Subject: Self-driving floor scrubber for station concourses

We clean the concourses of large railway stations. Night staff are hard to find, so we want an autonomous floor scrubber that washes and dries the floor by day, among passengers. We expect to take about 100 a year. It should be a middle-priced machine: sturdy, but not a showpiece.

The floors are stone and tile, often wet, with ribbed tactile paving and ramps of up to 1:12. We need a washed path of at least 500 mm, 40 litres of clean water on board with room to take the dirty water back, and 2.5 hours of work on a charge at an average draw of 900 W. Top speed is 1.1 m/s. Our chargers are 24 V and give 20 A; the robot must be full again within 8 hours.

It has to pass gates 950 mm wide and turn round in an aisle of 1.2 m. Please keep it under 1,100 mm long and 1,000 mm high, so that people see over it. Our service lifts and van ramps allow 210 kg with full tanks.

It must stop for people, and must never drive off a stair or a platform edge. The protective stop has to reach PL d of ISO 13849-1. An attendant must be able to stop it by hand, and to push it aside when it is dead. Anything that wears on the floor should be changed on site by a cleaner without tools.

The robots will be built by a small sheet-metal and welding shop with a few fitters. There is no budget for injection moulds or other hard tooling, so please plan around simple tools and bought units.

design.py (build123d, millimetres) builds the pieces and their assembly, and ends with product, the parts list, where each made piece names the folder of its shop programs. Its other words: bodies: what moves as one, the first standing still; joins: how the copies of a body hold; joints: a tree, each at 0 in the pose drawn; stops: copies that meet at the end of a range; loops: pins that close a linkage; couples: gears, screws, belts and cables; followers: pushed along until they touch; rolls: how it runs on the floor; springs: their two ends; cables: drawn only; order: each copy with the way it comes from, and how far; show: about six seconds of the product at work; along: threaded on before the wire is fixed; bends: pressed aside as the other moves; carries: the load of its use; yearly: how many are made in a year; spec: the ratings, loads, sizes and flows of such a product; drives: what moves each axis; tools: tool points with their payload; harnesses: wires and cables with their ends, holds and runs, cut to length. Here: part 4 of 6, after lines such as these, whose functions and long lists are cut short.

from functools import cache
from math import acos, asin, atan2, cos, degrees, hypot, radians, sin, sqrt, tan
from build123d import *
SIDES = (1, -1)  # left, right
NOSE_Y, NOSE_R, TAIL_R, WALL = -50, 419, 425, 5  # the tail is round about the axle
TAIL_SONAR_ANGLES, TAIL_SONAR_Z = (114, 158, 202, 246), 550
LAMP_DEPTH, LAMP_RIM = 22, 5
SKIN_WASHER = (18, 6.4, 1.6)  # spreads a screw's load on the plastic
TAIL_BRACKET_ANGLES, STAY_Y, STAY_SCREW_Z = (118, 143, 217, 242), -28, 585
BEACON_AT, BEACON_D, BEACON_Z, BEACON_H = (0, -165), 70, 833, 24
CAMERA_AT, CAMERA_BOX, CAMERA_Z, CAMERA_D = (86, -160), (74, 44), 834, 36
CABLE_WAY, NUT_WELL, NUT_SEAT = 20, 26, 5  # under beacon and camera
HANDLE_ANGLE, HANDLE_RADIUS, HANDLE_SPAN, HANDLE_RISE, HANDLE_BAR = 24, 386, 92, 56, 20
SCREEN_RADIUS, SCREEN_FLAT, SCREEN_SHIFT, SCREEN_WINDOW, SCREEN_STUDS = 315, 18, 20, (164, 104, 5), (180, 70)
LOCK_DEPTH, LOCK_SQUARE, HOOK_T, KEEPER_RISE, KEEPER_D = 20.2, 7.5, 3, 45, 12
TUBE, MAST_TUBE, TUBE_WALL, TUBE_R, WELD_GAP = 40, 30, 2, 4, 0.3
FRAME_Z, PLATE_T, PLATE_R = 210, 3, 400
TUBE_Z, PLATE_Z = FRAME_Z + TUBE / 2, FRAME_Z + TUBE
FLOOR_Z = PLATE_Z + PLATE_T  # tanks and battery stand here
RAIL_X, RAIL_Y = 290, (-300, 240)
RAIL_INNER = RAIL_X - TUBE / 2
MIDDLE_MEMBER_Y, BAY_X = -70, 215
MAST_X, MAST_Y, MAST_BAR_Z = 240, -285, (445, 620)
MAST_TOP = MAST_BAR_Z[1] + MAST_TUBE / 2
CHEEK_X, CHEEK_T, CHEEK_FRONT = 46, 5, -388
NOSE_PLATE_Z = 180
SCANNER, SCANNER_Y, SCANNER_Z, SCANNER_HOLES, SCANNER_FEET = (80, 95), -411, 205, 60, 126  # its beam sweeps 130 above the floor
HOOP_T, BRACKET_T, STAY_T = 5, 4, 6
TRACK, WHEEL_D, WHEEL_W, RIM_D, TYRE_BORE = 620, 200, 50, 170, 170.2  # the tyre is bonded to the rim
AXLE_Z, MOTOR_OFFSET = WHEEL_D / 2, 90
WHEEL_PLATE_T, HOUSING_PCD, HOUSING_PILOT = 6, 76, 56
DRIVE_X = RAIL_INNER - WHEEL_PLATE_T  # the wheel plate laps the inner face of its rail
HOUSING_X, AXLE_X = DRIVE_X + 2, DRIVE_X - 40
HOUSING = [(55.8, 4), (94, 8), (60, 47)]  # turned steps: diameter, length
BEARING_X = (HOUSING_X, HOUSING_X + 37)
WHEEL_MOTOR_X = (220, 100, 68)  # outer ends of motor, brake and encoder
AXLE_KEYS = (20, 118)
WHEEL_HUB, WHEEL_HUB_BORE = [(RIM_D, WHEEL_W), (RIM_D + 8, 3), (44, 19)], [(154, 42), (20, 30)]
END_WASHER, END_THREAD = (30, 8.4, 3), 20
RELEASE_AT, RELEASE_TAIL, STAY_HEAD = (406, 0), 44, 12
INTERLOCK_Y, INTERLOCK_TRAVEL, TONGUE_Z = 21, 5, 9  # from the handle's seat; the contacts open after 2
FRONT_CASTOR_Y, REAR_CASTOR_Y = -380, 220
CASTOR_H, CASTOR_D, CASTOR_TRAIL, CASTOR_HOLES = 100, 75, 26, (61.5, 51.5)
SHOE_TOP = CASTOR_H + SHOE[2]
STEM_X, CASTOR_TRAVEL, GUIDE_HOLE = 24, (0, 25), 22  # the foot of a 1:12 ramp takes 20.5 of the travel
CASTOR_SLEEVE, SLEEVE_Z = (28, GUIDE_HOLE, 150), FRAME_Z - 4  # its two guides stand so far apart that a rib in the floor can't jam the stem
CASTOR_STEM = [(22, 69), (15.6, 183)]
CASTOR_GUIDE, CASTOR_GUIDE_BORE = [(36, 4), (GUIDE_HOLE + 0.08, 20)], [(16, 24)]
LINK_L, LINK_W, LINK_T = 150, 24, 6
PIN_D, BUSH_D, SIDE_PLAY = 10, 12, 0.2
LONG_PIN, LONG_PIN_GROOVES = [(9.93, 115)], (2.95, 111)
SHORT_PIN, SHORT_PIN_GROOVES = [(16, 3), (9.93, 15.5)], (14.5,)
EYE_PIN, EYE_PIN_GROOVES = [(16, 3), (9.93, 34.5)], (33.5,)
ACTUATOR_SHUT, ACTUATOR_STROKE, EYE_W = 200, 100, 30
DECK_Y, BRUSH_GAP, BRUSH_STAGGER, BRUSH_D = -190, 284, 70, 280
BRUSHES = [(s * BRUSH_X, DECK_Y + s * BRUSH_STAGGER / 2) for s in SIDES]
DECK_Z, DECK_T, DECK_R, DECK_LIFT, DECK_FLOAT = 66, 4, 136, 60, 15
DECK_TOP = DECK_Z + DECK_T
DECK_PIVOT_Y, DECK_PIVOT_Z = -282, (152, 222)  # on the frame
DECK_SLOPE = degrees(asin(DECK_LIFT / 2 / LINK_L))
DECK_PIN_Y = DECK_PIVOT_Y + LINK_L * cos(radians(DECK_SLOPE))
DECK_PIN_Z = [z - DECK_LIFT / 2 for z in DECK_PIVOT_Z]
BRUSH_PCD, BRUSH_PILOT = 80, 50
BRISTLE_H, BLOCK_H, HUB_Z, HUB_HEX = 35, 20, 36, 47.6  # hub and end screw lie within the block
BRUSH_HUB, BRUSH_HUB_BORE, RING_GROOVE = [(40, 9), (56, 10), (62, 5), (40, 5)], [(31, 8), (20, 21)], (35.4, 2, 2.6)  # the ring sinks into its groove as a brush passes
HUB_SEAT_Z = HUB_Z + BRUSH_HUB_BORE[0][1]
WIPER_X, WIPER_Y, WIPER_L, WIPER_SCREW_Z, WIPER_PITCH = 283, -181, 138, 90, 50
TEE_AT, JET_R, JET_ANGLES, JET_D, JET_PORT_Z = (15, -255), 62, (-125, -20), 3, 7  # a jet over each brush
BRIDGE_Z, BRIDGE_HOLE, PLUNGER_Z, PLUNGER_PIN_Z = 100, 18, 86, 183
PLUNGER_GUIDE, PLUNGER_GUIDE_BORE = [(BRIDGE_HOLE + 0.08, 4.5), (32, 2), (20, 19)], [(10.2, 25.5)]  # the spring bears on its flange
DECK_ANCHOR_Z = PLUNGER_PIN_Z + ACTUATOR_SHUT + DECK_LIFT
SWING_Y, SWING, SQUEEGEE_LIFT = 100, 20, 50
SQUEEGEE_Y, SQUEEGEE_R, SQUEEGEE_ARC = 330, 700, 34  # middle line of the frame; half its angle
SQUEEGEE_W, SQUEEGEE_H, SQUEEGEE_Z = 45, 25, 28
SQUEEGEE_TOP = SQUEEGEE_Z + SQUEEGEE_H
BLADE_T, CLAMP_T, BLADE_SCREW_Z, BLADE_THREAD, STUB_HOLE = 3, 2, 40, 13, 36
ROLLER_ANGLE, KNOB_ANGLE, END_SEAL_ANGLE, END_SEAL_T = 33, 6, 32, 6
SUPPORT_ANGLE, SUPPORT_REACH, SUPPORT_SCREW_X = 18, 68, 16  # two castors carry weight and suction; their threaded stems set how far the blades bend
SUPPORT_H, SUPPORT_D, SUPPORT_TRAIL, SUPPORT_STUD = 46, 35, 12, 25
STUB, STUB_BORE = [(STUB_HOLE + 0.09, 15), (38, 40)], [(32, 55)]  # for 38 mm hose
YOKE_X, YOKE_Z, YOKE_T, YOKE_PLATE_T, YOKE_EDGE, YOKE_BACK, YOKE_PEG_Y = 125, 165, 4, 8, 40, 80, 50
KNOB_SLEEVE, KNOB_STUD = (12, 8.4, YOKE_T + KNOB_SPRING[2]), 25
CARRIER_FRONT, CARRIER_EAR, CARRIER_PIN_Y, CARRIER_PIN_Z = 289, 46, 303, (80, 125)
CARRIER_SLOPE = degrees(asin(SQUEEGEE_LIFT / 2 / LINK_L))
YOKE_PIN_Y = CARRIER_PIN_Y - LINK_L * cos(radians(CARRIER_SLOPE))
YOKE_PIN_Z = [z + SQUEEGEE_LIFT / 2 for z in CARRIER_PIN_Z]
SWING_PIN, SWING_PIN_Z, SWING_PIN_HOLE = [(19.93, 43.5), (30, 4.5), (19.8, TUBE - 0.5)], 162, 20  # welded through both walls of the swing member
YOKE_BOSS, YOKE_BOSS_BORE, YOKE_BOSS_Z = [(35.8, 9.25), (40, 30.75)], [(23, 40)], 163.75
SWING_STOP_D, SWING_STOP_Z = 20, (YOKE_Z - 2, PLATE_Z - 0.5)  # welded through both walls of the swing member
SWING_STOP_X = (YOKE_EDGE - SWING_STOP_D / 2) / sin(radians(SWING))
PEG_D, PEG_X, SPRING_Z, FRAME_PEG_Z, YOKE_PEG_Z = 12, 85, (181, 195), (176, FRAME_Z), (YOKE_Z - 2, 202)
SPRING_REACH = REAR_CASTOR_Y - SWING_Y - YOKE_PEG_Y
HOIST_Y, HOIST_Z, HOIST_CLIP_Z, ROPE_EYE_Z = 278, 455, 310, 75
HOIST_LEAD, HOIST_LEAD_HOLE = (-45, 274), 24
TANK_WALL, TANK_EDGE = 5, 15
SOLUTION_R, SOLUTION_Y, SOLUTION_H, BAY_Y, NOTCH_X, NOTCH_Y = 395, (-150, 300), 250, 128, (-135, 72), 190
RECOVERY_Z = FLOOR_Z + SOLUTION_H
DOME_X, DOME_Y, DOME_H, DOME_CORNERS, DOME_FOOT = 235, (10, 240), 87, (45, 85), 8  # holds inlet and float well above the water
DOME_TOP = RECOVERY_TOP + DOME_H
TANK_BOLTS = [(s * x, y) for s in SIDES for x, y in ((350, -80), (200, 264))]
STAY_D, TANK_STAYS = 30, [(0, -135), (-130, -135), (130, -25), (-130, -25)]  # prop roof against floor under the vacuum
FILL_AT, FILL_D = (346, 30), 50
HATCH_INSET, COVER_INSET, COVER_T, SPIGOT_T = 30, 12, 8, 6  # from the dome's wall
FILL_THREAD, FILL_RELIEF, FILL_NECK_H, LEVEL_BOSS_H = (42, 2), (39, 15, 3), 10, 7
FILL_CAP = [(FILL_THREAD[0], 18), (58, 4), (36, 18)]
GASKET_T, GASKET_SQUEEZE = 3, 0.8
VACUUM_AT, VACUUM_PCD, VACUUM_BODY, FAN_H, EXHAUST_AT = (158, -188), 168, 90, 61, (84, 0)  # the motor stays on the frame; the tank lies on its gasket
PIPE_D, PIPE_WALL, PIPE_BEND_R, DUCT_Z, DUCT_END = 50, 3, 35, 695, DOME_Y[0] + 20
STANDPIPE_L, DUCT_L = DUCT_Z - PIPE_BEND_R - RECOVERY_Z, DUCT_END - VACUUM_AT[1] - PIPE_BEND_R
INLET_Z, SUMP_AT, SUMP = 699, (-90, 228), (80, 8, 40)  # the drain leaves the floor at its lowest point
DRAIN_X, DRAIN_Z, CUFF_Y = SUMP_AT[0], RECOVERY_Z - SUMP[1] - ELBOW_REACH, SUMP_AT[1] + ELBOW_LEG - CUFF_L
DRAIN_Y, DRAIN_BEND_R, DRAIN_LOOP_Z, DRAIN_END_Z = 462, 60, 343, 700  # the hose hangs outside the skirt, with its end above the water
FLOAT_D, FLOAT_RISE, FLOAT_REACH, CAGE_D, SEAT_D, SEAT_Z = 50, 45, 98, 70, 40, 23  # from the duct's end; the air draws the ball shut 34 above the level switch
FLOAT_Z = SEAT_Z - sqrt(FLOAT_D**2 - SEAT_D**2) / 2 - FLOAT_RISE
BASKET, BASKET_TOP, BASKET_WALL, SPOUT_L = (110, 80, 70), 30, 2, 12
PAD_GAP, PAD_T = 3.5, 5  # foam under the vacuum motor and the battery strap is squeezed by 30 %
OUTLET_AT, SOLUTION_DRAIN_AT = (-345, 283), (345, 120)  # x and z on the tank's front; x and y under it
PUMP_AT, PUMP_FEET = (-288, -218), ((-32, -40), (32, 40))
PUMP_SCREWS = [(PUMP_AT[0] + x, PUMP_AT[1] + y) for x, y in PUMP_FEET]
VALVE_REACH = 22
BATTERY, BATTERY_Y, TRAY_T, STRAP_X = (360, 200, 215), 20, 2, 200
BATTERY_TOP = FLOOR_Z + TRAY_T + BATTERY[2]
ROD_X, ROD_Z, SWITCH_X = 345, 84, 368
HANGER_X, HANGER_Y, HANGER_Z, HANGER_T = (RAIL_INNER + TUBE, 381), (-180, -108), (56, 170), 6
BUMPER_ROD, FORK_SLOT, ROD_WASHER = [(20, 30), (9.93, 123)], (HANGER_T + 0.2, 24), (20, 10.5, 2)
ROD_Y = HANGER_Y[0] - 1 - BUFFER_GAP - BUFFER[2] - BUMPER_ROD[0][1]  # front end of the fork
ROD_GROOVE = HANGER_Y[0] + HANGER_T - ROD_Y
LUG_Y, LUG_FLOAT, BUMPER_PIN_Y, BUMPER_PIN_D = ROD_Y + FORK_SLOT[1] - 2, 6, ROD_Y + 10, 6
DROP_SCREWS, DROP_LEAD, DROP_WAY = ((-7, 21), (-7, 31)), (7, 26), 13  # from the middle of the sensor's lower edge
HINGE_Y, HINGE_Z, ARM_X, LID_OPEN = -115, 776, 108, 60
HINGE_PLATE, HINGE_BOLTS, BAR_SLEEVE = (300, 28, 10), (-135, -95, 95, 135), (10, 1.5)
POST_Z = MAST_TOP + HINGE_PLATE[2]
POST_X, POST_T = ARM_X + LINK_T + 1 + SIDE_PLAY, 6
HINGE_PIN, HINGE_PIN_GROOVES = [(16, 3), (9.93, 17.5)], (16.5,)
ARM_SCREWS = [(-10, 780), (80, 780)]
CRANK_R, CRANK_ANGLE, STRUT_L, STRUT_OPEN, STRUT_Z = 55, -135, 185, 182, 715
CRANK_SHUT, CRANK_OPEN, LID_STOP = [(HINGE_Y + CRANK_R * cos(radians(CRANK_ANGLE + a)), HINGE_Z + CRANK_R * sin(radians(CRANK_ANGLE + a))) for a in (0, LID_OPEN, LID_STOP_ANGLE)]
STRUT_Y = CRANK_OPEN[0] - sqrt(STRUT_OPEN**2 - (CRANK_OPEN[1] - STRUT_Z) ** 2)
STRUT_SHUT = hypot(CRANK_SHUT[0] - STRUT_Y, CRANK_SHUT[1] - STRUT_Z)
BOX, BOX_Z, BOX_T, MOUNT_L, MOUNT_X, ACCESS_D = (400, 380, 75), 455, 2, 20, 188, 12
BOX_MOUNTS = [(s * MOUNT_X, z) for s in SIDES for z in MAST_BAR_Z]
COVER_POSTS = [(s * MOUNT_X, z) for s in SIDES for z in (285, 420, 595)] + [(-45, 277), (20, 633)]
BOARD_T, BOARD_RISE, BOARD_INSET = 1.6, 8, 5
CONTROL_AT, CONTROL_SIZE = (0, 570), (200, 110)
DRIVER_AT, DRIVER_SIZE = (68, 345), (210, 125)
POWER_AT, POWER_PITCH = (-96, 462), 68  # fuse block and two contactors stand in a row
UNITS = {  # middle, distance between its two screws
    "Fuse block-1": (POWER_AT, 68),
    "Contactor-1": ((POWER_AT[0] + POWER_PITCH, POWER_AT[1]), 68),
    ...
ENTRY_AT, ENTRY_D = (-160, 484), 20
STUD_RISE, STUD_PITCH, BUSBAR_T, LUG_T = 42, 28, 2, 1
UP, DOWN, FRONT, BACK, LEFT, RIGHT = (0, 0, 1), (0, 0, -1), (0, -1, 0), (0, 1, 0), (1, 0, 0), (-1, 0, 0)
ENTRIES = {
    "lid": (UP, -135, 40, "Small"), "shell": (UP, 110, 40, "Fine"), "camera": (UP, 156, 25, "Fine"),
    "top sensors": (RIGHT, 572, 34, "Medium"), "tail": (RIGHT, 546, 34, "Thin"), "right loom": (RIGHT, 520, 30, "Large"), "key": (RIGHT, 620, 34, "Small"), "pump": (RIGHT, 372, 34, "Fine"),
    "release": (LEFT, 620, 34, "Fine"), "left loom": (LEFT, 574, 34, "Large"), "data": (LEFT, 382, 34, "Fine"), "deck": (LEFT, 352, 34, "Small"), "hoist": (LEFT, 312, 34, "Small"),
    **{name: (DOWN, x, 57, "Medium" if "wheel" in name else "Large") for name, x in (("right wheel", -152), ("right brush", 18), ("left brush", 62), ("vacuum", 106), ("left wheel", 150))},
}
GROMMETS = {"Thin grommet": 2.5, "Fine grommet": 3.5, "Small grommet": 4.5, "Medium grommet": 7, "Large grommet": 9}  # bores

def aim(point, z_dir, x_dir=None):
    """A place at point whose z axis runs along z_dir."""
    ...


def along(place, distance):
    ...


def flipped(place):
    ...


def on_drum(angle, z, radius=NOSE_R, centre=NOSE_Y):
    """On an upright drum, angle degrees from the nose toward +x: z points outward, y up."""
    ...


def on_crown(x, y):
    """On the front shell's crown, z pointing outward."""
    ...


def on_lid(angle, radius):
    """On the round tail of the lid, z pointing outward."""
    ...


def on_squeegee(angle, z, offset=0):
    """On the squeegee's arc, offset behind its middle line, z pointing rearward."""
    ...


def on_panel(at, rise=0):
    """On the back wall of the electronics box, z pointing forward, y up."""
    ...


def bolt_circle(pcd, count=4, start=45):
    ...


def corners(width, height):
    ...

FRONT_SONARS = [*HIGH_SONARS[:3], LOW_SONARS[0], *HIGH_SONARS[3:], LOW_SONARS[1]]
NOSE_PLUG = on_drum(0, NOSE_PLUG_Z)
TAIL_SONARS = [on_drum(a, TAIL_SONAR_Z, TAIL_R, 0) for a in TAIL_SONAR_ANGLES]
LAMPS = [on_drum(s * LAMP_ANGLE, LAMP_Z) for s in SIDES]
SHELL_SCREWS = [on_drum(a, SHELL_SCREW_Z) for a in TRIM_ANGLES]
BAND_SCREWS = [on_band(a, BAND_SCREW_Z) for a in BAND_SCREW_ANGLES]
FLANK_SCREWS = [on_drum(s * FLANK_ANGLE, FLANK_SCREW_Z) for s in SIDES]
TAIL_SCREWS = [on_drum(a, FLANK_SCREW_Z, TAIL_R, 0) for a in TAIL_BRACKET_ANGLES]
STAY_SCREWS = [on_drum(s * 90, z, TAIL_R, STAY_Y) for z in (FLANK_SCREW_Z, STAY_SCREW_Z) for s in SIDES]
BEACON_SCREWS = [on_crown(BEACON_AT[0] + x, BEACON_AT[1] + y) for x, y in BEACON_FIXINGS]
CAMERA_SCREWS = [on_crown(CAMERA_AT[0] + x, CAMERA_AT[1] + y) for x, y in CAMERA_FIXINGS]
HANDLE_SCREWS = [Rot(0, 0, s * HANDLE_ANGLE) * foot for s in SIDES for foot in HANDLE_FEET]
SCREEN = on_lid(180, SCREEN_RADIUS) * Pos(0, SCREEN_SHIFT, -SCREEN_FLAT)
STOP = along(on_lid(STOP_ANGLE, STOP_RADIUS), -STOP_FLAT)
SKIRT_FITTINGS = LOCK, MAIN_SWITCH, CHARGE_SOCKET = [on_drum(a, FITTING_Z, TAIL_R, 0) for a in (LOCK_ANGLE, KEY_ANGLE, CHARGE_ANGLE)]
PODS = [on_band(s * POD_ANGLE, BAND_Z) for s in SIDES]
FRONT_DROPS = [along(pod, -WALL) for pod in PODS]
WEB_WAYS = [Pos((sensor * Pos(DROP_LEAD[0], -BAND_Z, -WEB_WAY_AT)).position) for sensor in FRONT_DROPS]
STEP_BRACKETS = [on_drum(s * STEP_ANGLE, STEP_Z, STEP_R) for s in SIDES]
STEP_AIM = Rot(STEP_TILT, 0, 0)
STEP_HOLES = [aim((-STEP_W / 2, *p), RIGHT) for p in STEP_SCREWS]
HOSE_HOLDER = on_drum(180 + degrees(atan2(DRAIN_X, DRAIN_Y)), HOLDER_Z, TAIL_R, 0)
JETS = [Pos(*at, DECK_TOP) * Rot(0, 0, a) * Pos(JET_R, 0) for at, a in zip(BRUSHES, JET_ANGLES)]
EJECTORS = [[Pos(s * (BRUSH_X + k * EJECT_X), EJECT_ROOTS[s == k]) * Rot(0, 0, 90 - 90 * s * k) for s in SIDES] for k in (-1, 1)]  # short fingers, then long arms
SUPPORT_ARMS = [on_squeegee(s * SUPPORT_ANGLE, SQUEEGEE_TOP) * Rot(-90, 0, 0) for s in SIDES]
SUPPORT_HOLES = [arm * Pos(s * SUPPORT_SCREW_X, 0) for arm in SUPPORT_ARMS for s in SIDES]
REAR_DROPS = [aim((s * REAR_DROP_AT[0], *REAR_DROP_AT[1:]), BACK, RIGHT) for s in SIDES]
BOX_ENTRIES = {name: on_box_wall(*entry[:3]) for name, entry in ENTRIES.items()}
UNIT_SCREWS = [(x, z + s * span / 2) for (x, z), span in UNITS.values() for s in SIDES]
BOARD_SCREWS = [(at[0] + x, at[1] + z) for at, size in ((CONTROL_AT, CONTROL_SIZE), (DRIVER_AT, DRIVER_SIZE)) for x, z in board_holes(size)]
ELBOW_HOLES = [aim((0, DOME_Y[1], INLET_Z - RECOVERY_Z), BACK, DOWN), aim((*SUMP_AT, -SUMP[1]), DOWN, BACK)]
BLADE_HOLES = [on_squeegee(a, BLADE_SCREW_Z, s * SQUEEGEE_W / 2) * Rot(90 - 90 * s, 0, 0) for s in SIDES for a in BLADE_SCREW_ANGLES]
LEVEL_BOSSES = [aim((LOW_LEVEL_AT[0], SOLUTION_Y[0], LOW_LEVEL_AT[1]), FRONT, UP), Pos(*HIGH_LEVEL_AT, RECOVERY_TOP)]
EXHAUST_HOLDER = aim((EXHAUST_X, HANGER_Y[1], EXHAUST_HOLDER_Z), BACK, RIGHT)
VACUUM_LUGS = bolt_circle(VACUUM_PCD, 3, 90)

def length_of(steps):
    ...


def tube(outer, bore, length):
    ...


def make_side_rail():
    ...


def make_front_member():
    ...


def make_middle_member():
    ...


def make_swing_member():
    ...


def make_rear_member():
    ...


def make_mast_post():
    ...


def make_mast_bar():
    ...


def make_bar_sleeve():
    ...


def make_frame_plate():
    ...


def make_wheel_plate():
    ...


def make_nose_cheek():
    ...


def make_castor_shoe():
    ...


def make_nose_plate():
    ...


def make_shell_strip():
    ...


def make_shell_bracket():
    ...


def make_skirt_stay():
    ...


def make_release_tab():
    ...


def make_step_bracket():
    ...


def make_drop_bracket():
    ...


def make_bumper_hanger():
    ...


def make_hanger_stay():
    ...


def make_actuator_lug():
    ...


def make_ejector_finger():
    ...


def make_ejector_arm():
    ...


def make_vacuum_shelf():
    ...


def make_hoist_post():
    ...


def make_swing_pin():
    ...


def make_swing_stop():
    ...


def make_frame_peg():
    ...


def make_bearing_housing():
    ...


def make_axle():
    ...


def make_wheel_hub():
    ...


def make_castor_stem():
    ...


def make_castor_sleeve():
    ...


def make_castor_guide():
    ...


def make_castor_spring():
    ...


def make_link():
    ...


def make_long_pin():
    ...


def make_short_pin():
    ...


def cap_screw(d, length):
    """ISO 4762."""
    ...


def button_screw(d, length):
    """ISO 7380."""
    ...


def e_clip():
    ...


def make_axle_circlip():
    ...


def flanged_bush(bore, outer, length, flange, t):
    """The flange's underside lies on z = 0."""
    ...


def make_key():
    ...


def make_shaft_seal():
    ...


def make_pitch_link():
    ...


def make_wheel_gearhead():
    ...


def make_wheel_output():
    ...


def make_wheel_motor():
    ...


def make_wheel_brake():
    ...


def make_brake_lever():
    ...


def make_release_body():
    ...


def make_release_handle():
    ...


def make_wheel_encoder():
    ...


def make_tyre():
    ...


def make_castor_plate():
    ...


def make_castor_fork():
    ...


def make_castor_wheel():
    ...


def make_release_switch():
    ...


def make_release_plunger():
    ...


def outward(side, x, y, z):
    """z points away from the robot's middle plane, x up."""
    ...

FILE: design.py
def on_axle(*xs):
    return [outward(s, x, 0, AXLE_Z) for s in SIDES for x in xs]


def on_wheel_motor(x):
    return [aim((s * x, 0, AXLE_Z + MOTOR_OFFSET), (-s, 0, 0), FRONT) for s in SIDES]


def on_brushes(z):
    return [Pos(*p, z) for p in BRUSHES]


def on_stems(z):
    return [Pos(s * STEM_X, REAR_CASTOR_Y, z) for s in SIDES]


def on_rods(y, way, x=ROD_X):
    return [aim((s * x, y, ROD_Z), way, UP) for s in SIDES]


def inside(places):
    """Under the skin, pointing inward."""
    return [flipped(along(p, -WALL)) for p in places]

def power_stud(k, rise=STUD_RISE):
    """The six studs of fuse block and contactors, counted from the battery."""
    return on_panel((POWER_AT[0] + k // 2 * POWER_PITCH + (k % 2 - 0.5) * STUD_PITCH, POWER_AT[1]), rise)


HERE = [Location()]
TURN = Rot(0, 0, 90)
HUB_X = (TRACK - WHEEL_W) / 2
HUB_END = HUB_X + length_of(WHEEL_HUB)
STEM_TOP = SHOE_TOP + length_of(CASTOR_STEM)
CASTORS = [Pos(0, y, CASTOR_H) for y in (FRONT_CASTOR_Y, REAR_CASTOR_Y)]
DECK_PINS = [(DECK_PIVOT_Y, z) for z in DECK_PIVOT_Z] + [(DECK_PIN_Y, z) for z in DECK_PIN_Z]
SQUEEGEE_PINS = [(YOKE_PIN_Y, z) for z in YOKE_PIN_Z] + [(CARRIER_PIN_Y, z) for z in CARRIER_PIN_Z]
LINKS = [
    aim((s * (x + SIDE_PLAY + 1), *pin), (s, 0, 0), (0, cos(radians(slope)), -sin(radians(slope))))
    for x, pins, slope in ((CHEEK_X, DECK_PINS, DECK_SLOPE), (YOKE_X, SQUEEGEE_PINS, CARRIER_SLOPE))
    for pin in pins[:2]
    for s in SIDES
]
LONG_PINS = [aim((-length_of(LONG_PIN) / 2, *pin), LEFT, DOWN) for pin in DECK_PINS]
SHORT_PINS = [outward(s, YOKE_X - YOKE_T - 3, *pin) for pin in SQUEEGEE_PINS for s in SIDES]
HINGE_PINS = [flipped(outward(s, POST_X + POST_T + 3, HINGE_Y, HINGE_Z)) for s in SIDES]
ACTUATORS = [Pos(0, DECK_Y, DECK_ANCHOR_Z), Pos(0, HOIST_Y, HOIST_Z) * TURN]
ACTUATOR_RODS = [Pos(0, DECK_Y, PLUNGER_PIN_Z), along(ACTUATORS[1], -ACTUATOR_SHUT - SQUEEGEE_LIFT)]
EYE_PINS = [eye * aim((EYE_W / 2 + 3, 0, 0), RIGHT, DOWN) for eye in (*ACTUATORS, ACTUATOR_RODS[0])]
END_WASHERS = on_axle(HUB_END) + on_stems(STEM_TOP) + [flipped(p) for p in (Pos(0, SWING_Y, SWING_PIN_Z), *on_brushes(HUB_SEAT_Z))]
WIPERS = [aim((s * WIPER_X, WIPER_Y, WIPER_SCREW_Z), (s, 0, 0), (0, s, 0)) for s in SIDES]
SWING_SPRINGS = [along(aim((0, SWING_Y + YOKE_PEG_Y, z), (s * PEG_X, SPRING_REACH, 0)), PEG_D / 2) for s, z in zip(SIDES, SPRING_Z)]
ROLLERS = [Pos(on_squeegee(s * ROLLER_ANGLE, SQUEEGEE_TOP).position) for s in SIDES]
KNOBS = [Pos(on_squeegee(s * KNOB_ANGLE, SQUEEGEE_TOP).position) for s in SIDES]
SUPPORTS = [Pos((arm * Pos(0, SUPPORT_REACH, SUPPORT_H - SQUEEGEE_TOP)).position) for arm in SUPPORT_ARMS]
RELEASE = Pos(*RELEASE_AT, STAY_SCREW_Z + STAY_HEAD + BRACKET_T)
INTERLOCK = RELEASE * Pos(0, INTERLOCK_Y, -BRACKET_T) * Rot(0, 0, -130)
RODS = on_rods(ROD_Y, BACK)
STEP_SENSORS = [bracket * STEP_AIM for bracket in STEP_BRACKETS]
DROP_SENSORS = FRONT_DROPS + REAR_DROPS
OUTLET = aim((OUTLET_AT[0], SOLUTION_Y[0], OUTLET_AT[1]), FRONT, LEFT)
VALVE = Pos(PUMP_AT[0] + 32 + VALVE_REACH, PUMP_AT[1], OUTLET_AT[1])
STRAINER = Pos(OUTLET_AT[0], PUMP_AT[1], OUTLET_AT[1])
CAGE = Pos(VACUUM_AT[0], DUCT_END, DUCT_Z)
HATCH = Pos(0, 0, DOME_TOP + GASKET_T - GASKET_SQUEEZE)
VACUUM = Pos(*VACUUM_AT, RECOVERY_Z - PAD_GAP)
STRUT = aim((ARM_X - 3.25, STRUT_Y, STRUT_Z), LEFT, (0, CRANK_SHUT[0] - STRUT_Y, CRANK_SHUT[1] - STRUT_Z))
LID_SWITCH = outward(-1, POST_X + POST_T, *CRANK_SHUT)
HANDS = ((1, "left"), (2, "right"))


def in_skin(place, turn=0):
    """A tie mount's place under the curved skin; its foam takes up the curve."""
    return flipped(along(place, -WALL - 0.1)) * Rot(0, 0, turn)


def frame_mounts(n, hand):
    s, rail = SIDES[n - 1], f"Side rail-{n}"
    return {
        f"{hand} drive 1": ("Front member-1", aim((s * 210, FRONT_Y + 20, FRAME_Z), DOWN, (s, 1, 0))),
        f"{hand} drive 2": (rail, aim((s * RAIL_INNER, -190, TUBE_Z - 6), (-s, 0, 0), BACK)),
        f"{hand} drive 3": ("Middle member-1", aim((s * 165, MIDDLE_MEMBER_Y, FRAME_Z), DOWN, LEFT)),
        f"{hand} corner": ("Front member-1", aim((s * 255, FRONT_Y + 20, FRAME_Z), DOWN, (s, 1, 0))),
        f"{hand} rail 1": (rail, aim((s * (RAIL_INNER + TUBE), -215, TUBE_Z - 6), (s, 0, 0), BACK)),
        **{f"{hand} rail {k}": (rail, aim((s * (RAIL_INNER + TUBE), y, TUBE_Z + 6), (s, 0, 0), BACK)) for k, y in ((2, -40), (3, 200))},
        f"{hand} rear": ("Rear member-1", aim((s * 200, REAR_CASTOR_Y + TUBE / 2, TUBE_Z + s * 6), BACK, LEFT)),
    }


# Tie mounts: the copy that each sticks on, and its place, x along the cable
FRONT_Y = RAIL_Y[0] - TUBE
MOUNTS = {
    **frame_mounts(*HANDS[0]),
    **frame_mounts(*HANDS[1]),
    "hoist": ("Front member-1", aim((256, FRONT_Y, TUBE_Z + 6), FRONT, LEFT)),
    "hoist 1": ("Side rail-1", aim((RAIL_INNER + TUBE, -265, TUBE_Z + 6), LEFT, BACK)),
    "hoist 2": ("Rear member-1", aim((20, REAR_CASTOR_Y + TUBE / 2, TUBE_Z + 6), BACK, LEFT)),
    **{f"rear drop {k}": ("Rear member-1", aim((x, REAR_CASTOR_Y + TUBE / 2, TUBE_Z - 6), BACK, LEFT)) for k, x in ((1, -65), (2, 65))},
    "scanner power": ("Nose plate-1", aim((105, SCANNER_Y + 12, NOSE_PLATE_Z + BRACKET_T), UP, LEFT)),
    "scanner data": ("Nose plate-1", aim((105, SCANNER_Y - 12, NOSE_PLATE_Z + BRACKET_T), UP, LEFT)),
    **{name: ("Front member-1", aim((x, RAIL_Y[0] - 14, PLATE_Z), UP, BACK)) for name, x in (("right brush drive", -15), ("left brush drive", 80), ("vacuum drive", 128))},
    "water": ("Mast post-2", aim((MAST_TUBE / 2 - MAST_X, MAST_Y, 372), LEFT, BACK)),
    "deck lift": ("Mast bar-1", aim((165, MAST_Y, MAST_BAR_Z[0] - MAST_TUBE / 2), DOWN, LEFT)),
    "release post": ("Mast post-1", aim((MAST_X + MAST_TUBE / 2, MAST_Y, 590), LEFT, BACK)),
    "post head": ("Mast post-2", aim((-MAST_X, MAST_Y - MAST_TUBE / 2, 622), FRONT, UP)),
    "level post": ("Hinge post-2", aim((-POST_X - POST_T, -235, 730), RIGHT, BACK)),
    **{name: ("Hinge plate-1", aim((x, MAST_Y, POST_Z), UP, LEFT)) for name, x in (("lid foot", -70), ("shell foot", 25), ("camera foot", 75))},
    "tail": ("Mast post-2", aim((-MAST_X - MAST_TUBE / 2, MAST_Y, 545), RIGHT, BACK)),
    "key post": ("Mast post-2", aim((-MAST_X - MAST_TUBE / 2, MAST_Y, 520), RIGHT, BACK)),
    "charge post": ("Mast post-2", aim((-MAST_X, MAST_Y + MAST_TUBE / 2, 468), BACK, LEFT)),
    **{name: ("Skirt stay-2", aim((WALL + STAY_T - TAIL_R, STAY_Y, z), LEFT, BACK)) for name, z in (("stay", 525), ("key stay", 547), ("charge stay", 569))},
    **{name: ("Rear skirt-1", in_skin(on_drum(a, z, TAIL_R, 0))) for name, a, z in (("key skirt 1", 252, 575), ("key skirt 2", 234, 562), ("charge skirt", 252, 600))},
    **{f"skirt {n}": ("Rear skirt-1", in_skin(on_drum(a + 7, TAIL_SONAR_Z - 35, TAIL_R, 0))) for n, a in enumerate(TAIL_SONAR_ANGLES, 1)},
    **{f"skirt span {n}": ("Rear skirt-1", in_skin(on_drum(a + 26, TAIL_SONAR_Z - 35, TAIL_R, 0))) for n, a in enumerate(TAIL_SONAR_ANGLES[:-1], 1)},
    **{f"{hand} {name}": ("Front shell-1", in_skin(on_drum(s * angle, z), turn)) for s, (_, hand) in zip(SIDES, HANDS) for name, angle, z, turn in (
        ("nose 1", 6, 470, 0), ("nose 2", 31, 470, 0), ("nose 3", 57, 470, 0), ("nose 4", 53, 380, 90), ("nose 5", 40, 260, 90), ("brow 1", 12, 565, 0), ("brow 2", 31, 565, 0))},
    "brow": ("Front shell-1", in_skin(on_drum(0, 595), 90)),
    "crown": ("Front shell-1", in_skin(aim(on_crown(0, -270).position, Plane(on_crown(0, -270)).z_dir, LEFT), 90)),
    "bridge": ("Lid bridge-1", aim((10 - ARM_X, 20, ARM_SCREWS[0][1] - 10), DOWN, BACK)),
    "lid span": ("Service lid-1", in_skin(on_lid(215, 190), 55)),
    "lid": ("Service lid-1", inside([SCREEN * Pos(112, -8)])[0] * TURN),
    **{name: ("Mast bar-2", aim((x, MAST_Y + MAST_TUBE / 2, MAST_BAR_Z[1]), BACK, UP)) for name, x in (("battery bar", -162), ("feed bar", -205))},
}

PLACES = {
    "Side rail": [Pos(s * RAIL_X, sum(RAIL_Y) / 2, TUBE_Z) * TURN for s in SIDES],
    "Front member": [Pos(0, RAIL_Y[0] - TUBE / 2, TUBE_Z)],
    "Middle member": [Pos(0, MIDDLE_MEMBER_Y, TUBE_Z)],
    "Swing member": [Pos(0, SWING_Y, TUBE_Z)],
    "Rear member": [Pos(0, REAR_CASTOR_Y, TUBE_Z)],
    "Frame plate": [Pos(0, 0, PLATE_Z)],
    "Mast post": [Pos(s * MAST_X, MAST_Y, (FRAME_Z + MAST_TOP) / 2) * Rot(0, 90, 0) for s in SIDES],
    "Mast bar": [Pos(0, MAST_Y, z) for z in MAST_BAR_Z],
    "Bar sleeve": [Pos(x, MAST_Y, MAST_TOP - MAST_TUBE) for x in HINGE_BOLTS],
    "Castor sleeve": on_stems(SLEEVE_Z),
    "Wheel plate": [Pos(x, 0, 0) for x in (DRIVE_X, -RAIL_INNER)],
    "Nose cheek": [Pos(x, 0, 0) for x in (CHEEK_X - CHEEK_T, -CHEEK_X)],
    "Castor shoe": CASTORS,
    "Nose plate": [Pos(0, 0, NOSE_PLATE_Z)],
    "Shell strip": HERE,
    "Shell bracket": [along(p, -WALL - 0.12) for p in FLANK_SCREWS + TAIL_SCREWS],
    "Skirt stay": [along(p, -WALL) for p in STAY_SCREWS[:2]],
    "Release tab": [RELEASE],
    "Step bracket": STEP_BRACKETS,
    "Drop bracket": REAR_DROPS,
    "Bumper hanger": [Pos(0, sum(HANGER_Y) / 2, 0) * Rot(0, 0, a) for a in (0, 180)],
    "Hanger stay": [Pos(x, 0, 0) for x in (HANGER_X[0] - HANGER_T, -HANGER_X[0])],
    "Actuator lug": [Pos(-3, 0, 0)],
    "Ejector finger": [root * Pos(-BRACKET_T / 2, 0) for root in EJECTORS[0]],
    "Ejector arm": [root * Pos(-BRACKET_T / 2, 0) for root in EJECTORS[1]],
    "Vacuum shelf": [along(VACUUM, -FAN_H)],
    "Hoist post": [Pos(0, HOIST_Y + 3, 0) * Rot(0, 0, -90)],
    "Swing pin": [Pos(0, SWING_Y, SWING_PIN_Z)],
    "Swing stop": [Pos(s * SWING_STOP_X, SWING_Y, SWING_STOP_Z[0]) for s in SIDES],
    "Frame peg": [Pos(s * PEG_X, REAR_CASTOR_Y, FRAME_PEG_Z[0]) for s in SIDES],
    "Wheel gearhead": on_axle(DRIVE_X),
    "Wheel output": on_axle(DRIVE_X),
    "Wheel motor": on_wheel_motor(WHEEL_MOTOR_X[0]),
    "Wheel brake": on_wheel_motor(WHEEL_MOTOR_X[1]),
    "Brake lever": on_wheel_motor(WHEEL_MOTOR_X[1]),
    "Wheel encoder": on_wheel_motor(WHEEL_MOTOR_X[2]),
    "Release body": [RELEASE],
    "Release handle": [RELEASE],
    "Release switch": [INTERLOCK],
    "Release plunger": [along(INTERLOCK, -INTERLOCK_TRAVEL)],
    "Bearing housing": on_axle(HOUSING_X),
    "Bearing outer ring": on_axle(*BEARING_X),
    "Bearing inner ring": on_axle(*BEARING_X),
    "Shaft seal": on_axle(HOUSING_X + length_of(HOUSING) - 7),
    "Axle": on_axle(AXLE_X),
    "Axle circlip": on_axle(HOUSING_X - 1.2),
    "Key": on_axle(*[AXLE_X + z for z in AXLE_KEYS]),
    "Housing bolt": [face * Pos(*p) for face in on_axle(HOUSING_X + length_of(HOUSING[:2])) for p in bolt_circle(HOUSING_PCD)],
    "Wheel hub": on_axle(HUB_X),
    "Tyre": on_axle(HUB_X),
    "End washer": END_WASHERS,
    "End screw": [along(p, END_WASHER[2]) for p in END_WASHERS[:5]],
    "Hub screw": [along(p, END_WASHER[2]) for p in END_WASHERS[5:]],
    "Castor plate": CASTORS,
    "Castor fork": CASTORS,
    "Castor wheel": [p * aim((0, CASTOR_TRAIL, CASTOR_D / 2 - CASTOR_H), LEFT) for p in CASTORS],
    "Castor screw": [flipped(castor * Pos(*p, -3)) for castor in CASTORS for p in corners(*CASTOR_HOLES)],
    "Castor stem": on_stems(SHOE_TOP),
    "Castor spring": on_stems(SHOE_TOP),
    "Castor guide": on_stems(SLEEVE_Z - CASTOR_GUIDE[0][1]) + [flipped(p) for p in on_stems(STEM_TOP)],
    "Link": LINKS[:6],
    "Pitch link": LINKS[6:],
    "Link bush": [flipped(link * Pos(x, 0)) for link in LINKS[:6] for x in (0, LINK_L)],
    "Long pin": LONG_PINS,
    "Long pin clip": [along(pin, z + 0.025) for pin in LONG_PINS for z in LONG_PIN_GROOVES],
    "Short pin": SHORT_PINS,
    "Short pin clip": [along(pin, SHORT_PIN_GROOVES[0] + 0.025) for pin in SHORT_PINS],
    "Eye pin": EYE_PINS,
    "Eye pin clip": [along(pin, EYE_PIN_GROOVES[0] + 0.025) for pin in EYE_PINS],
    "Actuator": ACTUATORS,
    "Actuator rod": ACTUATOR_RODS,
    "Actuator clip": [Pos(0, HOIST_Y, HOIST_CLIP_Z)],
    "Clip screw": [aim((40, HOIST_Y + 5, HOIST_CLIP_Z), BACK)],
    "Deck plate": [Pos(0, 0, DECK_Z)],
    "Deck cheek": [Pos(x, 0, 0) for x in (CHEEK_X - CHEEK_T, -CHEEK_X)],
    "Deck bridge": [Pos(0, DECK_Y, BRIDGE_Z)],
    "Plunger guide": [Pos(0, DECK_Y, BRIDGE_Z + CHEEK_T - PLUNGER_GUIDE[0][1])],
    "Deck spring": [Pos(0, DECK_Y, BRIDGE_Z + CHEEK_T + PLUNGER_GUIDE[1][1])],
    "Plunger": [Pos(0, DECK_Y, PLUNGER_Z)],
    "Plunger washer": [flipped(Pos(0, DECK_Y, BRIDGE_Z))],
    "Plunger nut": [flipped(Pos(0, DECK_Y, BRIDGE_Z - END_WASHER[2]))],
    "Brush gearhead": on_brushes(DECK_TOP),
    "Brush shaft": on_brushes(DECK_TOP),
    "Brush motor": [p * Rot(0, 0, a) for p, a in zip(on_brushes(DECK_TOP + 70), (-135, 0))],
    "Brush motor screw": [flipped(face * Pos(*p)) for face in on_brushes(DECK_Z) for p in bolt_circle(BRUSH_PCD)],
    "Brush hub": on_brushes(HUB_Z),
    "Brush ring": on_brushes(HUB_Z + RING_GROOVE[1] + RING_GROOVE[2] / 2),
    "Brush block": on_brushes(BRISTLE_H),
    "Bristles": on_brushes(0),
    "Side wiper": WIPERS,
    "Wiper strip": [along(p, BLADE_T) for p in WIPERS],
    "Wiper screw": [p * Pos(k * WIPER_PITCH, 0, BLADE_T + CLAMP_T) for p in WIPERS for k in (-1, 0, 1)],
    "Water tee": [Pos(*TEE_AT, DECK_TOP)],
    "Water jet": JETS,
    "Swing yoke": [Pos(0, SWING_Y, YOKE_Z)],
    "Yoke ear": [Pos(x, 0, 0) for x in (YOKE_X - YOKE_T, -YOKE_X)],
    "Yoke boss": [Pos(0, SWING_Y, YOKE_BOSS_Z)],
    "Yoke peg": [Pos(0, SWING_Y + YOKE_PEG_Y, YOKE_PEG_Z[0])],
    "Yoke bush": [Pos(0, SWING_Y, YOKE_BOSS_Z + length_of(YOKE_BOSS)), flipped(Pos(0, SWING_Y, YOKE_BOSS_Z))],
    "Swing spring": SWING_SPRINGS,
    "Squeegee carrier": [Pos(0, 0, SQUEEGEE_TOP)],
    "Rope eye": [Pos(0, CARRIER_FRONT + 2 * YOKE_T, 0) * Rot(0, 0, -90)],
    "Squeegee frame": HERE,
    "Front blade": HERE,
    "Rear blade": HERE,
    "Front clamp band": HERE,
    "Rear clamp band": HERE,
    "Blade screw": [along(hole, BLADE_T + CLAMP_T) for hole in BLADE_HOLES],
    "End seal": [on_squeegee(s * END_SEAL_ANGLE, SQUEEGEE_Z) * Rot(0, 90, 0) for s in SIDES],
    "Suction stub": [Pos(0, SQUEEGEE_Y, SQUEEGEE_TOP - STUB[0][1])],
    "End roller": [along(p, SIDE_PLAY) for p in ROLLERS],
    "Roller screw": ROLLERS,
    "Support arm": SUPPORT_ARMS,
    "Support screw": [along(p, LINK_T) for p in SUPPORT_HOLES],
    "Support stem": SUPPORTS,
    "Support fork": SUPPORTS,
    "Support wheel": [p * aim((0, SUPPORT_TRAIL, SUPPORT_D / 2 - SUPPORT_H), LEFT) for p in SUPPORTS],
    "Support nut": [arm * Pos(0, SUPPORT_REACH, LINK_T) for arm in SUPPORT_ARMS],
    "Knob sleeve": KNOBS,
    "Knob spring": [along(p, YOKE_T) for p in KNOBS],
    "Star knob": [along(p, KNOB_SLEEVE[2]) for p in KNOBS],
    "Bumper hoop": HERE,
    "Bumper web": [Pos(0, 0, ROD_Z)],
    "Bumper pin": [Pos(s * ROD_X, BUMPER_PIN_Y, ROD_Z + BUMPER_ROD[0][0] / 2) * Rot(0, 0, 180) for s in SIDES],
    "Bumper rod": RODS,
    "Bumper buffer": [along(rod, BUMPER_ROD[0][1]) for rod in RODS],
    "Rod clip": [along(rod, ROD_GROOVE) for rod in RODS],
    "Rod washer": [along(rod, ROD_GROOVE + 1) for rod in RODS],
    "Rod bush": on_rods(HANGER_Y[0], FRONT) + on_rods(HANGER_Y[1], BACK),
    "Bumper spring": [along(rod, ROD_GROOVE + 1 + ROD_WASHER[2]) for rod in RODS],
    "Bumper switch": on_rods(HANGER_Y[0] + HANGER_T, FRONT, SWITCH_X),
    "Switch plunger": on_rods(HANGER_Y[0] + HANGER_T, FRONT, SWITCH_X),
    "Switch nut": on_rods(HANGER_Y[0], FRONT, SWITCH_X) + [RELEASE * Pos(0, INTERLOCK_Y)],
    "Drop sensor": DROP_SENSORS,
    "Drop lens": DROP_SENSORS,
    "Drop sensor screw": [sensor * Pos(*p, 9) for sensor in DROP_SENSORS for p in DROP_SCREWS],
    "Step sensor": STEP_SENSORS,
    "Step sensor screw": [sensor * hole for sensor in STEP_SENSORS for hole in STEP_HOLES],
    "Bumper band": HERE,
    "Sensor pod": PODS,
    "Bumper edge": HERE,
    "Band screw": BAND_SCREWS,
    "Scanner": [Pos(0, SCANNER_Y, SCANNER_Z)],
    "Scanner bracket": [Pos(0, SCANNER_Y, SCANNER_Z)],
    "Scanner screw": [Pos(s * span / 2, SCANNER_Y, z + TRAY_T) for span, z in ((SCANNER_HOLES, SCANNER_Z), (SCANNER_FEET, NOSE_PLATE_Z + BRACKET_T)) for s in SIDES],
    "Battery tray": [Pos(0, BATTERY_Y, FLOOR_Z)],
    "Battery": [Pos(0, BATTERY_Y, FLOOR_Z + TRAY_T)],
    "Battery strap": [Pos(0, BATTERY_Y, FLOOR_Z + TRAY_T)],
    "Battery pad": [Pos(s * (BATTERY[0] / 2 - 26), BATTERY_Y, BATTERY_TOP + PAD_GAP - PAD_T) for s in SIDES],
    "Strap bolt": [Pos(s * STRAP_X, BATTERY_Y, FLOOR_Z + 2 * TRAY_T) for s in SIDES],
    "Strap nut": [flipped(Pos(s * STRAP_X, BATTERY_Y, PLATE_Z)) for s in SIDES],
    "Solution tank": [Pos(0, 0, FLOOR_Z)],
    "Tank insert": [Pos(*p, FLOOR_Z) for p in TANK_BOLTS],
    "Tank washer": [flipped(Pos(*p, PLATE_Z)) for p in TANK_BOLTS],
    "Tank bolt": [flipped(Pos(*p, PLATE_Z - SKIN_WASHER[2])) for p in TANK_BOLTS],
    "Fill neck": [Pos(*FILL_AT, RECOVERY_Z)],
    "Fill gasket": [Pos(*FILL_AT, RECOVERY_Z + FILL_NECK_H)],
    "Fill cap": [Pos(*FILL_AT, RECOVERY_Z + FILL_NECK_H + GASKET_T - GASKET_SQUEEZE - FILL_CAP[0][1])],
    "Drain boss": [flipped(Pos(*SOLUTION_DRAIN_AT, FLOOR_Z))],
    "Drain screw": [flipped(Pos(*SOLUTION_DRAIN_AT, FLOOR_Z - 18))],
    "Level boss": LEVEL_BOSSES,
    "Level switch": [along(p, LEVEL_BOSS_H) for p in LEVEL_BOSSES],
    "Outlet barb": [OUTLET],
    "Feed hose": [along(OUTLET, 4)],
    "Feed hose clip": [along(OUTLET, z) for z in (8, 35)],
    "Strainer": [STRAINER],
    "Strainer bowl": [STRAINER],
    "Pump": [Pos(*PUMP_AT, FLOOR_Z)],
    "Pump screw": [Pos(*p, FLOOR_Z + 4) for p in PUMP_SCREWS],
    "Pump nut": [flipped(Pos(*p, PLATE_Z)) for p in PUMP_SCREWS],
    "Water valve": [VALVE],
    "Recovery tank": [Pos(0, 0, RECOVERY_Z)],
    "Standpipe": [Pos(*VACUUM_AT, RECOVERY_Z)],
    "Pipe bend": [Pos(*VACUUM_AT, DUCT_Z - PIPE_BEND_R)],
    "Air duct": [CAGE * aim((0, -DUCT_L, 0), BACK)],
    "Float cage": [CAGE],
    "Float ball": [CAGE * Pos(0, FLOAT_REACH, FLOAT_Z)],
    "Vacuum gasket": [VACUUM],
    "Vacuum motor": [VACUUM],
    "Vacuum screw": [VACUUM * Pos(*p, 6 - FAN_H) for p in VACUUM_LUGS],
    "Exhaust hose": HERE,
    "Tank stay": [Pos(*p, RECOVERY_Z) for p in TANK_STAYS],
    "Inlet elbow": [Pos(0, 0, RECOVERY_Z) * ELBOW_HOLES[0]],
    "Tank elbow": [Pos(0, 0, RECOVERY_Z) * ELBOW_HOLES[1]],
    "Debris basket": [aim((0, DOME_Y[1] - TANK_WALL - SPOUT_L, INLET_Z), FRONT, LEFT)],
    "Drain hose": HERE,
    "Hose plug": [Pos(-DRAIN_X, DRAIN_Y, DRAIN_END_Z)],
    "Hose holder": [HOSE_HOLDER, EXHAUST_HOLDER],
    "Holder screw": inside([HOSE_HOLDER]) + [flipped(along(EXHAUST_HOLDER, -HANGER_T))],
    "Hose clip": [VACUUM * Pos(*EXHAUST_AT, -80) * Rot(0, 0, -90), aim((DRAIN_X, CUFF_Y + 15, DRAIN_Z), BACK, RIGHT)],
    "Hatch gasket": [along(HATCH, -GASKET_T)],
    "Hatch cover": [HATCH],
    "Hatch spigot": [along(HATCH, -SPIGOT_T)],
    "Rubber mount": [on_panel(p, -BOX_T - MOUNT_L) for p in BOX_MOUNTS],
    "Mount bolt": [aim((x, MAST_Y - MAST_TUBE / 2 + TUBE_WALL, z), BACK) for x, z in BOX_MOUNTS],
    "Box screw": [on_panel(p) for p in BOX_MOUNTS],
    "Electronics box": [on_panel((0, 0))],
    "Clinch nut": [flipped(on_panel(p, -BOX_T)) for p in UNIT_SCREWS + COVER_POSTS],
    "Board standoff": [on_panel(p, -BOX_T) for p in BOARD_SCREWS],
    "Entry grommet": [on_panel(ENTRY_AT)],
    **{piece: [BOX_ENTRIES[name] for name, entry in ENTRIES.items() if piece.startswith(entry[3])] for piece in GROMMETS},
    "Control board": [on_panel(CONTROL_AT, BOARD_RISE)],
    "Cleaning board": [on_panel(DRIVER_AT, BOARD_RISE)],
    "Board screw": [on_panel(p, BOARD_RISE + BOARD_T) for p in BOARD_SCREWS],
    **{name: [on_panel(at) for copy, (at, _) in UNITS.items() if copy.startswith(name)] for name in ("Fuse block", "Contactor", "Wheel driver", "Computer", "Converter")},
    "Unit screw": [on_panel(p, 3) for p in UNIT_SCREWS],
    "Busbar": [on_panel((POWER_AT[0] + k * POWER_PITCH, POWER_AT[1]), STUD_RISE) for k in (0.5, 1.5)],
    "Stud nut": [power_stud(k, STUD_RISE + (BUSBAR_T if 0 < k < 5 else LUG_T)) for k in range(6)],
    "Cover post": [on_panel(p) for p in COVER_POSTS],
    "Electronics cover": [on_panel((0, 0), BOX[2] - BOX_T)],
    "Cover gasket": [on_panel((0, 0), BOX[2] - BOX_T - GASKET_T)],
    "Cover screw": [on_panel(p, BOX[2]) for p in COVER_POSTS],
    "Hinge plate": [Pos(0, MAST_Y, MAST_TOP)],
    "Hinge post": [Pos(x, 0, 0) for x in (POST_X, -POST_X - POST_T)],
    "Strut post": [Pos(ARM_X, 0, 0)],
    "Hinge bolt": [Pos(x, MAST_Y, POST_Z) for x in HINGE_BOLTS],
    "Hinge nut": [flipped(Pos(x, MAST_Y, MAST_TOP - MAST_TUBE)) for x in HINGE_BOLTS],
    "Hinge pin": HINGE_PINS,

    "Hinge pin clip": [along(pin, HINGE_PIN_GROOVES[0] + 0.025) for pin in HINGE_PINS],
    "Lid switch": [LID_SWITCH],
    "Gas spring tube": [STRUT],
    "Gas spring rod": [STRUT * Pos(STRUT_SHUT - STRUT_L, 0)],
    "Lid stop": [flipped(outward(s, POST_X, *LID_STOP)) for s in SIDES],
    "Lid stop nut": [outward(s, POST_X + POST_T, *LID_STOP) for s in SIDES],
    "Strut screw": [aim((ARM_X, *p), RIGHT) for p in ((STRUT_Y, STRUT_Z), CRANK_SHUT)],
    "Service lid": HERE,
    "Lid bridge": HERE,
    "Lid arm": [Pos(x, 0, 0) for x in (ARM_X, -ARM_X - LINK_T)],
    "Arm bush": [outward(s, ARM_X + LINK_T, HINGE_Y, HINGE_Z) for s in SIDES],
    "Arm screw": [outward(s, ARM_X + LINK_T, *p) for s in SIDES for p in ARM_SCREWS],
    "Handle": [on_lid(180 + s * HANDLE_ANGLE, HANDLE_RADIUS) for s in SIDES],
    "Handle screw": inside(HANDLE_SCREWS),
    "Stop body": [STOP],
    "Stop head": [STOP],
    "Stop nut": inside([STOP]),
    "Touchscreen": [SCREEN],
    "Screen nut": inside([SCREEN * Pos(*p) for p in corners(*SCREEN_STUDS)]),
    "Rear skirt": HERE,
    "Skirt washer": TAIL_SCREWS + STAY_SCREWS,
    "Skirt screw": [along(p, SKIN_WASHER[2]) for p in TAIL_SCREWS + STAY_SCREWS],
    "Front shell": HERE,
    "Flank washer": FLANK_SCREWS,
    "Flank screw": [along(p, SKIN_WASHER[2]) for p in FLANK_SCREWS],
    "Shell screw": SHELL_SCREWS,
    "Sonar": [p * Rot(0, 0, 180 * (p.position.Z < FLOOR_Z)) for p in FRONT_SONARS + TAIL_SONARS],
    "Sonar nut": inside(FRONT_SONARS + [along(p, -0.35) for p in TAIL_SONARS]),
    "Nose plug": [NOSE_PLUG],
    "Lamp holder": LAMPS,
    "Flank lamp": [along(p, -LAMP_DEPTH) for p in LAMPS],
    "Lamp nut": [flipped(along(p, -LAMP_DEPTH - 3)) for p in LAMPS],
    "Beacon base": [Pos(*BEACON_AT, BEACON_Z)],
    "Beacon": [Pos(*BEACON_AT, BEACON_Z)],
    "Sensor housing": [Pos(*CAMERA_AT, CAMERA_Z)],
    "Camera": [Pos(*CAMERA_AT, CAMERA_Z)],
    "Crown screw": inside(BEACON_SCREWS + CAMERA_SCREWS),
    "Crown nut": [flipped(Pos(*at, z - NUT_SEAT)) for at, z in ((BEACON_AT, BEACON_Z), (CAMERA_AT, CAMERA_Z))],
    "Charge socket": [CHARGE_SOCKET],
    "Main switch": [MAIN_SWITCH],
    "Switch barrel": [MAIN_SWITCH],
    "Lock body": [LOCK],
    "Lock barrel": [LOCK],
    "Lock hook": [along(LOCK, -LOCK_DEPTH - HOOK_T)],
    "Hook screw": [flipped(along(LOCK, -LOCK_DEPTH - HOOK_T))],
    "Lid keeper": HERE,
    "Lid tongue": HERE,
    "Skirt fork": HERE,
    "Skirt nut": inside([along(p, -0.3) for p in SKIRT_FITTINGS]),
    "Plate grommet": [Pos(*HOIST_LEAD, FLOOR_Z)],
    "Web grommet": [along(p, ROD_Z + HANGER_T / 2) for p in WEB_WAYS],
    "Tie mount": [place for _, place in MOUNTS.values()],
}

if __name__ == "__main__":
    assembly = Compound(children=[
        *[place * make_side_rail() for place in PLACES["Side rail"]],  # Side rail
        *[place * make_front_member() for place in PLACES["Front member"]],  # Front member
        *[place * make_middle_member() for place in PLACES["Middle member"]],  # Middle member
        *[place * make_swing_member() for place in PLACES["Swing member"]],  # Swing member
        *[place * make_rear_member() for place in PLACES["Rear member"]],  # Rear member
        *[place * make_frame_plate() for place in PLACES["Frame plate"]],  # Frame plate
        *[place * make_mast_post() for place in PLACES["Mast post"]],  # Mast post
        *[place * make_mast_bar() for place in PLACES["Mast bar"]],  # Mast bar
        *[place * make_bar_sleeve() for place in PLACES["Bar sleeve"]],  # Bar sleeve
        *[place * make_castor_sleeve() for place in PLACES["Castor sleeve"]],  # Castor sleeve
        *[place * make_wheel_plate() for place in PLACES["Wheel plate"]],  # Wheel plate
        *[place * make_nose_cheek() for place in PLACES["Nose cheek"]],  # Nose cheek
        *[place * make_castor_shoe() for place in PLACES["Castor shoe"]],  # Castor shoe
        *[place * make_nose_plate() for place in PLACES["Nose plate"]],  # Nose plate
        *[place * make_shell_strip() for place in PLACES["Shell strip"]],  # Shell strip
        *[place * make_shell_bracket() for place in PLACES["Shell bracket"]],  # Shell bracket
        *[place * make_skirt_stay() for place in PLACES["Skirt stay"]],  # Skirt stay
        *[place * make_release_tab() for place in PLACES["Release tab"]],  # Release tab
        *[place * make_step_bracket() for place in PLACES["Step bracket"]],  # Step bracket
        *[place * make_drop_bracket() for place in PLACES["Drop bracket"]],  # Drop bracket
        *[place * make_bumper_hanger() for place in PLACES["Bumper hanger"]],  # Bumper hanger
        *[place * make_hanger_stay() for place in PLACES["Hanger stay"]],  # Hanger stay
        *[place * make_actuator_lug() for place in PLACES["Actuator lug"]],  # Actuator lug
        *[place * make_ejector_finger() for place in PLACES["Ejector finger"]],  # Ejector finger
        *[place * make_ejector_arm() for place in PLACES["Ejector arm"]],  # Ejector arm
        *[place * make_vacuum_shelf() for place in PLACES["Vacuum shelf"]],  # Vacuum shelf
        *[place * make_hoist_post() for place in PLACES["Hoist post"]],  # Hoist post
        *[place * make_swing_pin() for place in PLACES["Swing pin"]],  # Swing pin
        *[place * make_swing_stop() for place in PLACES["Swing stop"]],  # Swing stop
        *[place * make_frame_peg() for place in PLACES["Frame peg"]],  # Frame peg
        *[place * make_wheel_gearhead() for place in PLACES["Wheel gearhead"]],  # Wheel gearhead
        *[place * make_wheel_output() for place in PLACES["Wheel output"]],  # Wheel output
        *[place * make_wheel_motor() for place in PLACES["Wheel motor"]],  # Wheel motor
        *[place * make_wheel_brake() for place in PLACES["Wheel brake"]],  # Wheel brake
        *[place * make_brake_lever() for place in PLACES["Brake lever"]],  # Brake lever
        *[place * make_wheel_encoder() for place in PLACES["Wheel encoder"]],  # Wheel encoder
        *[place * make_release_body() for place in PLACES["Release body"]],  # Release body
        *[place * make_release_handle() for place in PLACES["Release handle"]],  # Release handle
        *[place * make_release_switch() for place in PLACES["Release switch"]],  # Release switch
        *[place * make_release_plunger() for place in PLACES["Release plunger"]],  # Release plunger
        *[place * make_bearing_housing() for place in PLACES["Bearing housing"]],  # Bearing housing
        *[place * tube(47, 29, 14) for place in PLACES["Bearing outer ring"]],  # Bearing outer ring
        *[place * tube(28.6, 20, 14) for place in PLACES["Bearing inner ring"]],  # Bearing inner ring
        *[place * make_shaft_seal() for place in PLACES["Shaft seal"]],  # Shaft seal
        *[place * make_axle() for place in PLACES["Axle"]],  # Axle
        *[place * make_axle_circlip() for place in PLACES["Axle circlip"]],  # Axle circlip
        *[place * make_key() for place in PLACES["Key"]],  # Key
        *[place * cap_screw(8, 30) for place in PLACES["Housing bolt"]],  # Housing bolt
        *[place * make_wheel_hub() for place in PLACES["Wheel hub"]],  # Wheel hub
        *[place * make_tyre() for place in PLACES["Tyre"]],  # Tyre
        *[place * tube(*END_WASHER) for place in PLACES["End washer"]],  # End washer
        *[place * cap_screw(8, 20) for place in PLACES["End screw"]],  # End screw
        *[place * make_castor_plate() for place in PLACES["Castor plate"]],  # Castor plate
        *[place * make_castor_fork() for place in PLACES["Castor fork"]],  # Castor fork
        *[place * make_castor_wheel() for place in PLACES["Castor wheel"]],  # Castor wheel
        *[place * button_screw(8, 12) for place in PLACES["Castor screw"]],  # Castor screw
        *[place * make_castor_stem() for place in PLACES["Castor stem"]],  # Castor stem
        *[place * make_castor_spring() for place in PLACES["Castor spring"]],  # Castor spring
        *[place * make_castor_guide() for place in PLACES["Castor guide"]],  # Castor guide
        *[place * make_link() for place in PLACES["Link"]],  # Link
        *[place * make_pitch_link() for place in PLACES["Pitch link"]],  # Pitch link
        *[place * flanged_bush(PIN_D, BUSH_D, 7, 18, 1) for place in PLACES["Link bush"]],  # Link bush
        *[place * make_long_pin() for place in PLACES["Long pin"]],  # Long pin
        *[place * e_clip() for place in PLACES["Long pin clip"]],  # Long pin clip
        *[place * make_short_pin() for place in PLACES["Short pin"]],  # Short pin
        *[place * e_clip() for place in PLACES["Short pin clip"]],  # Short pin clip
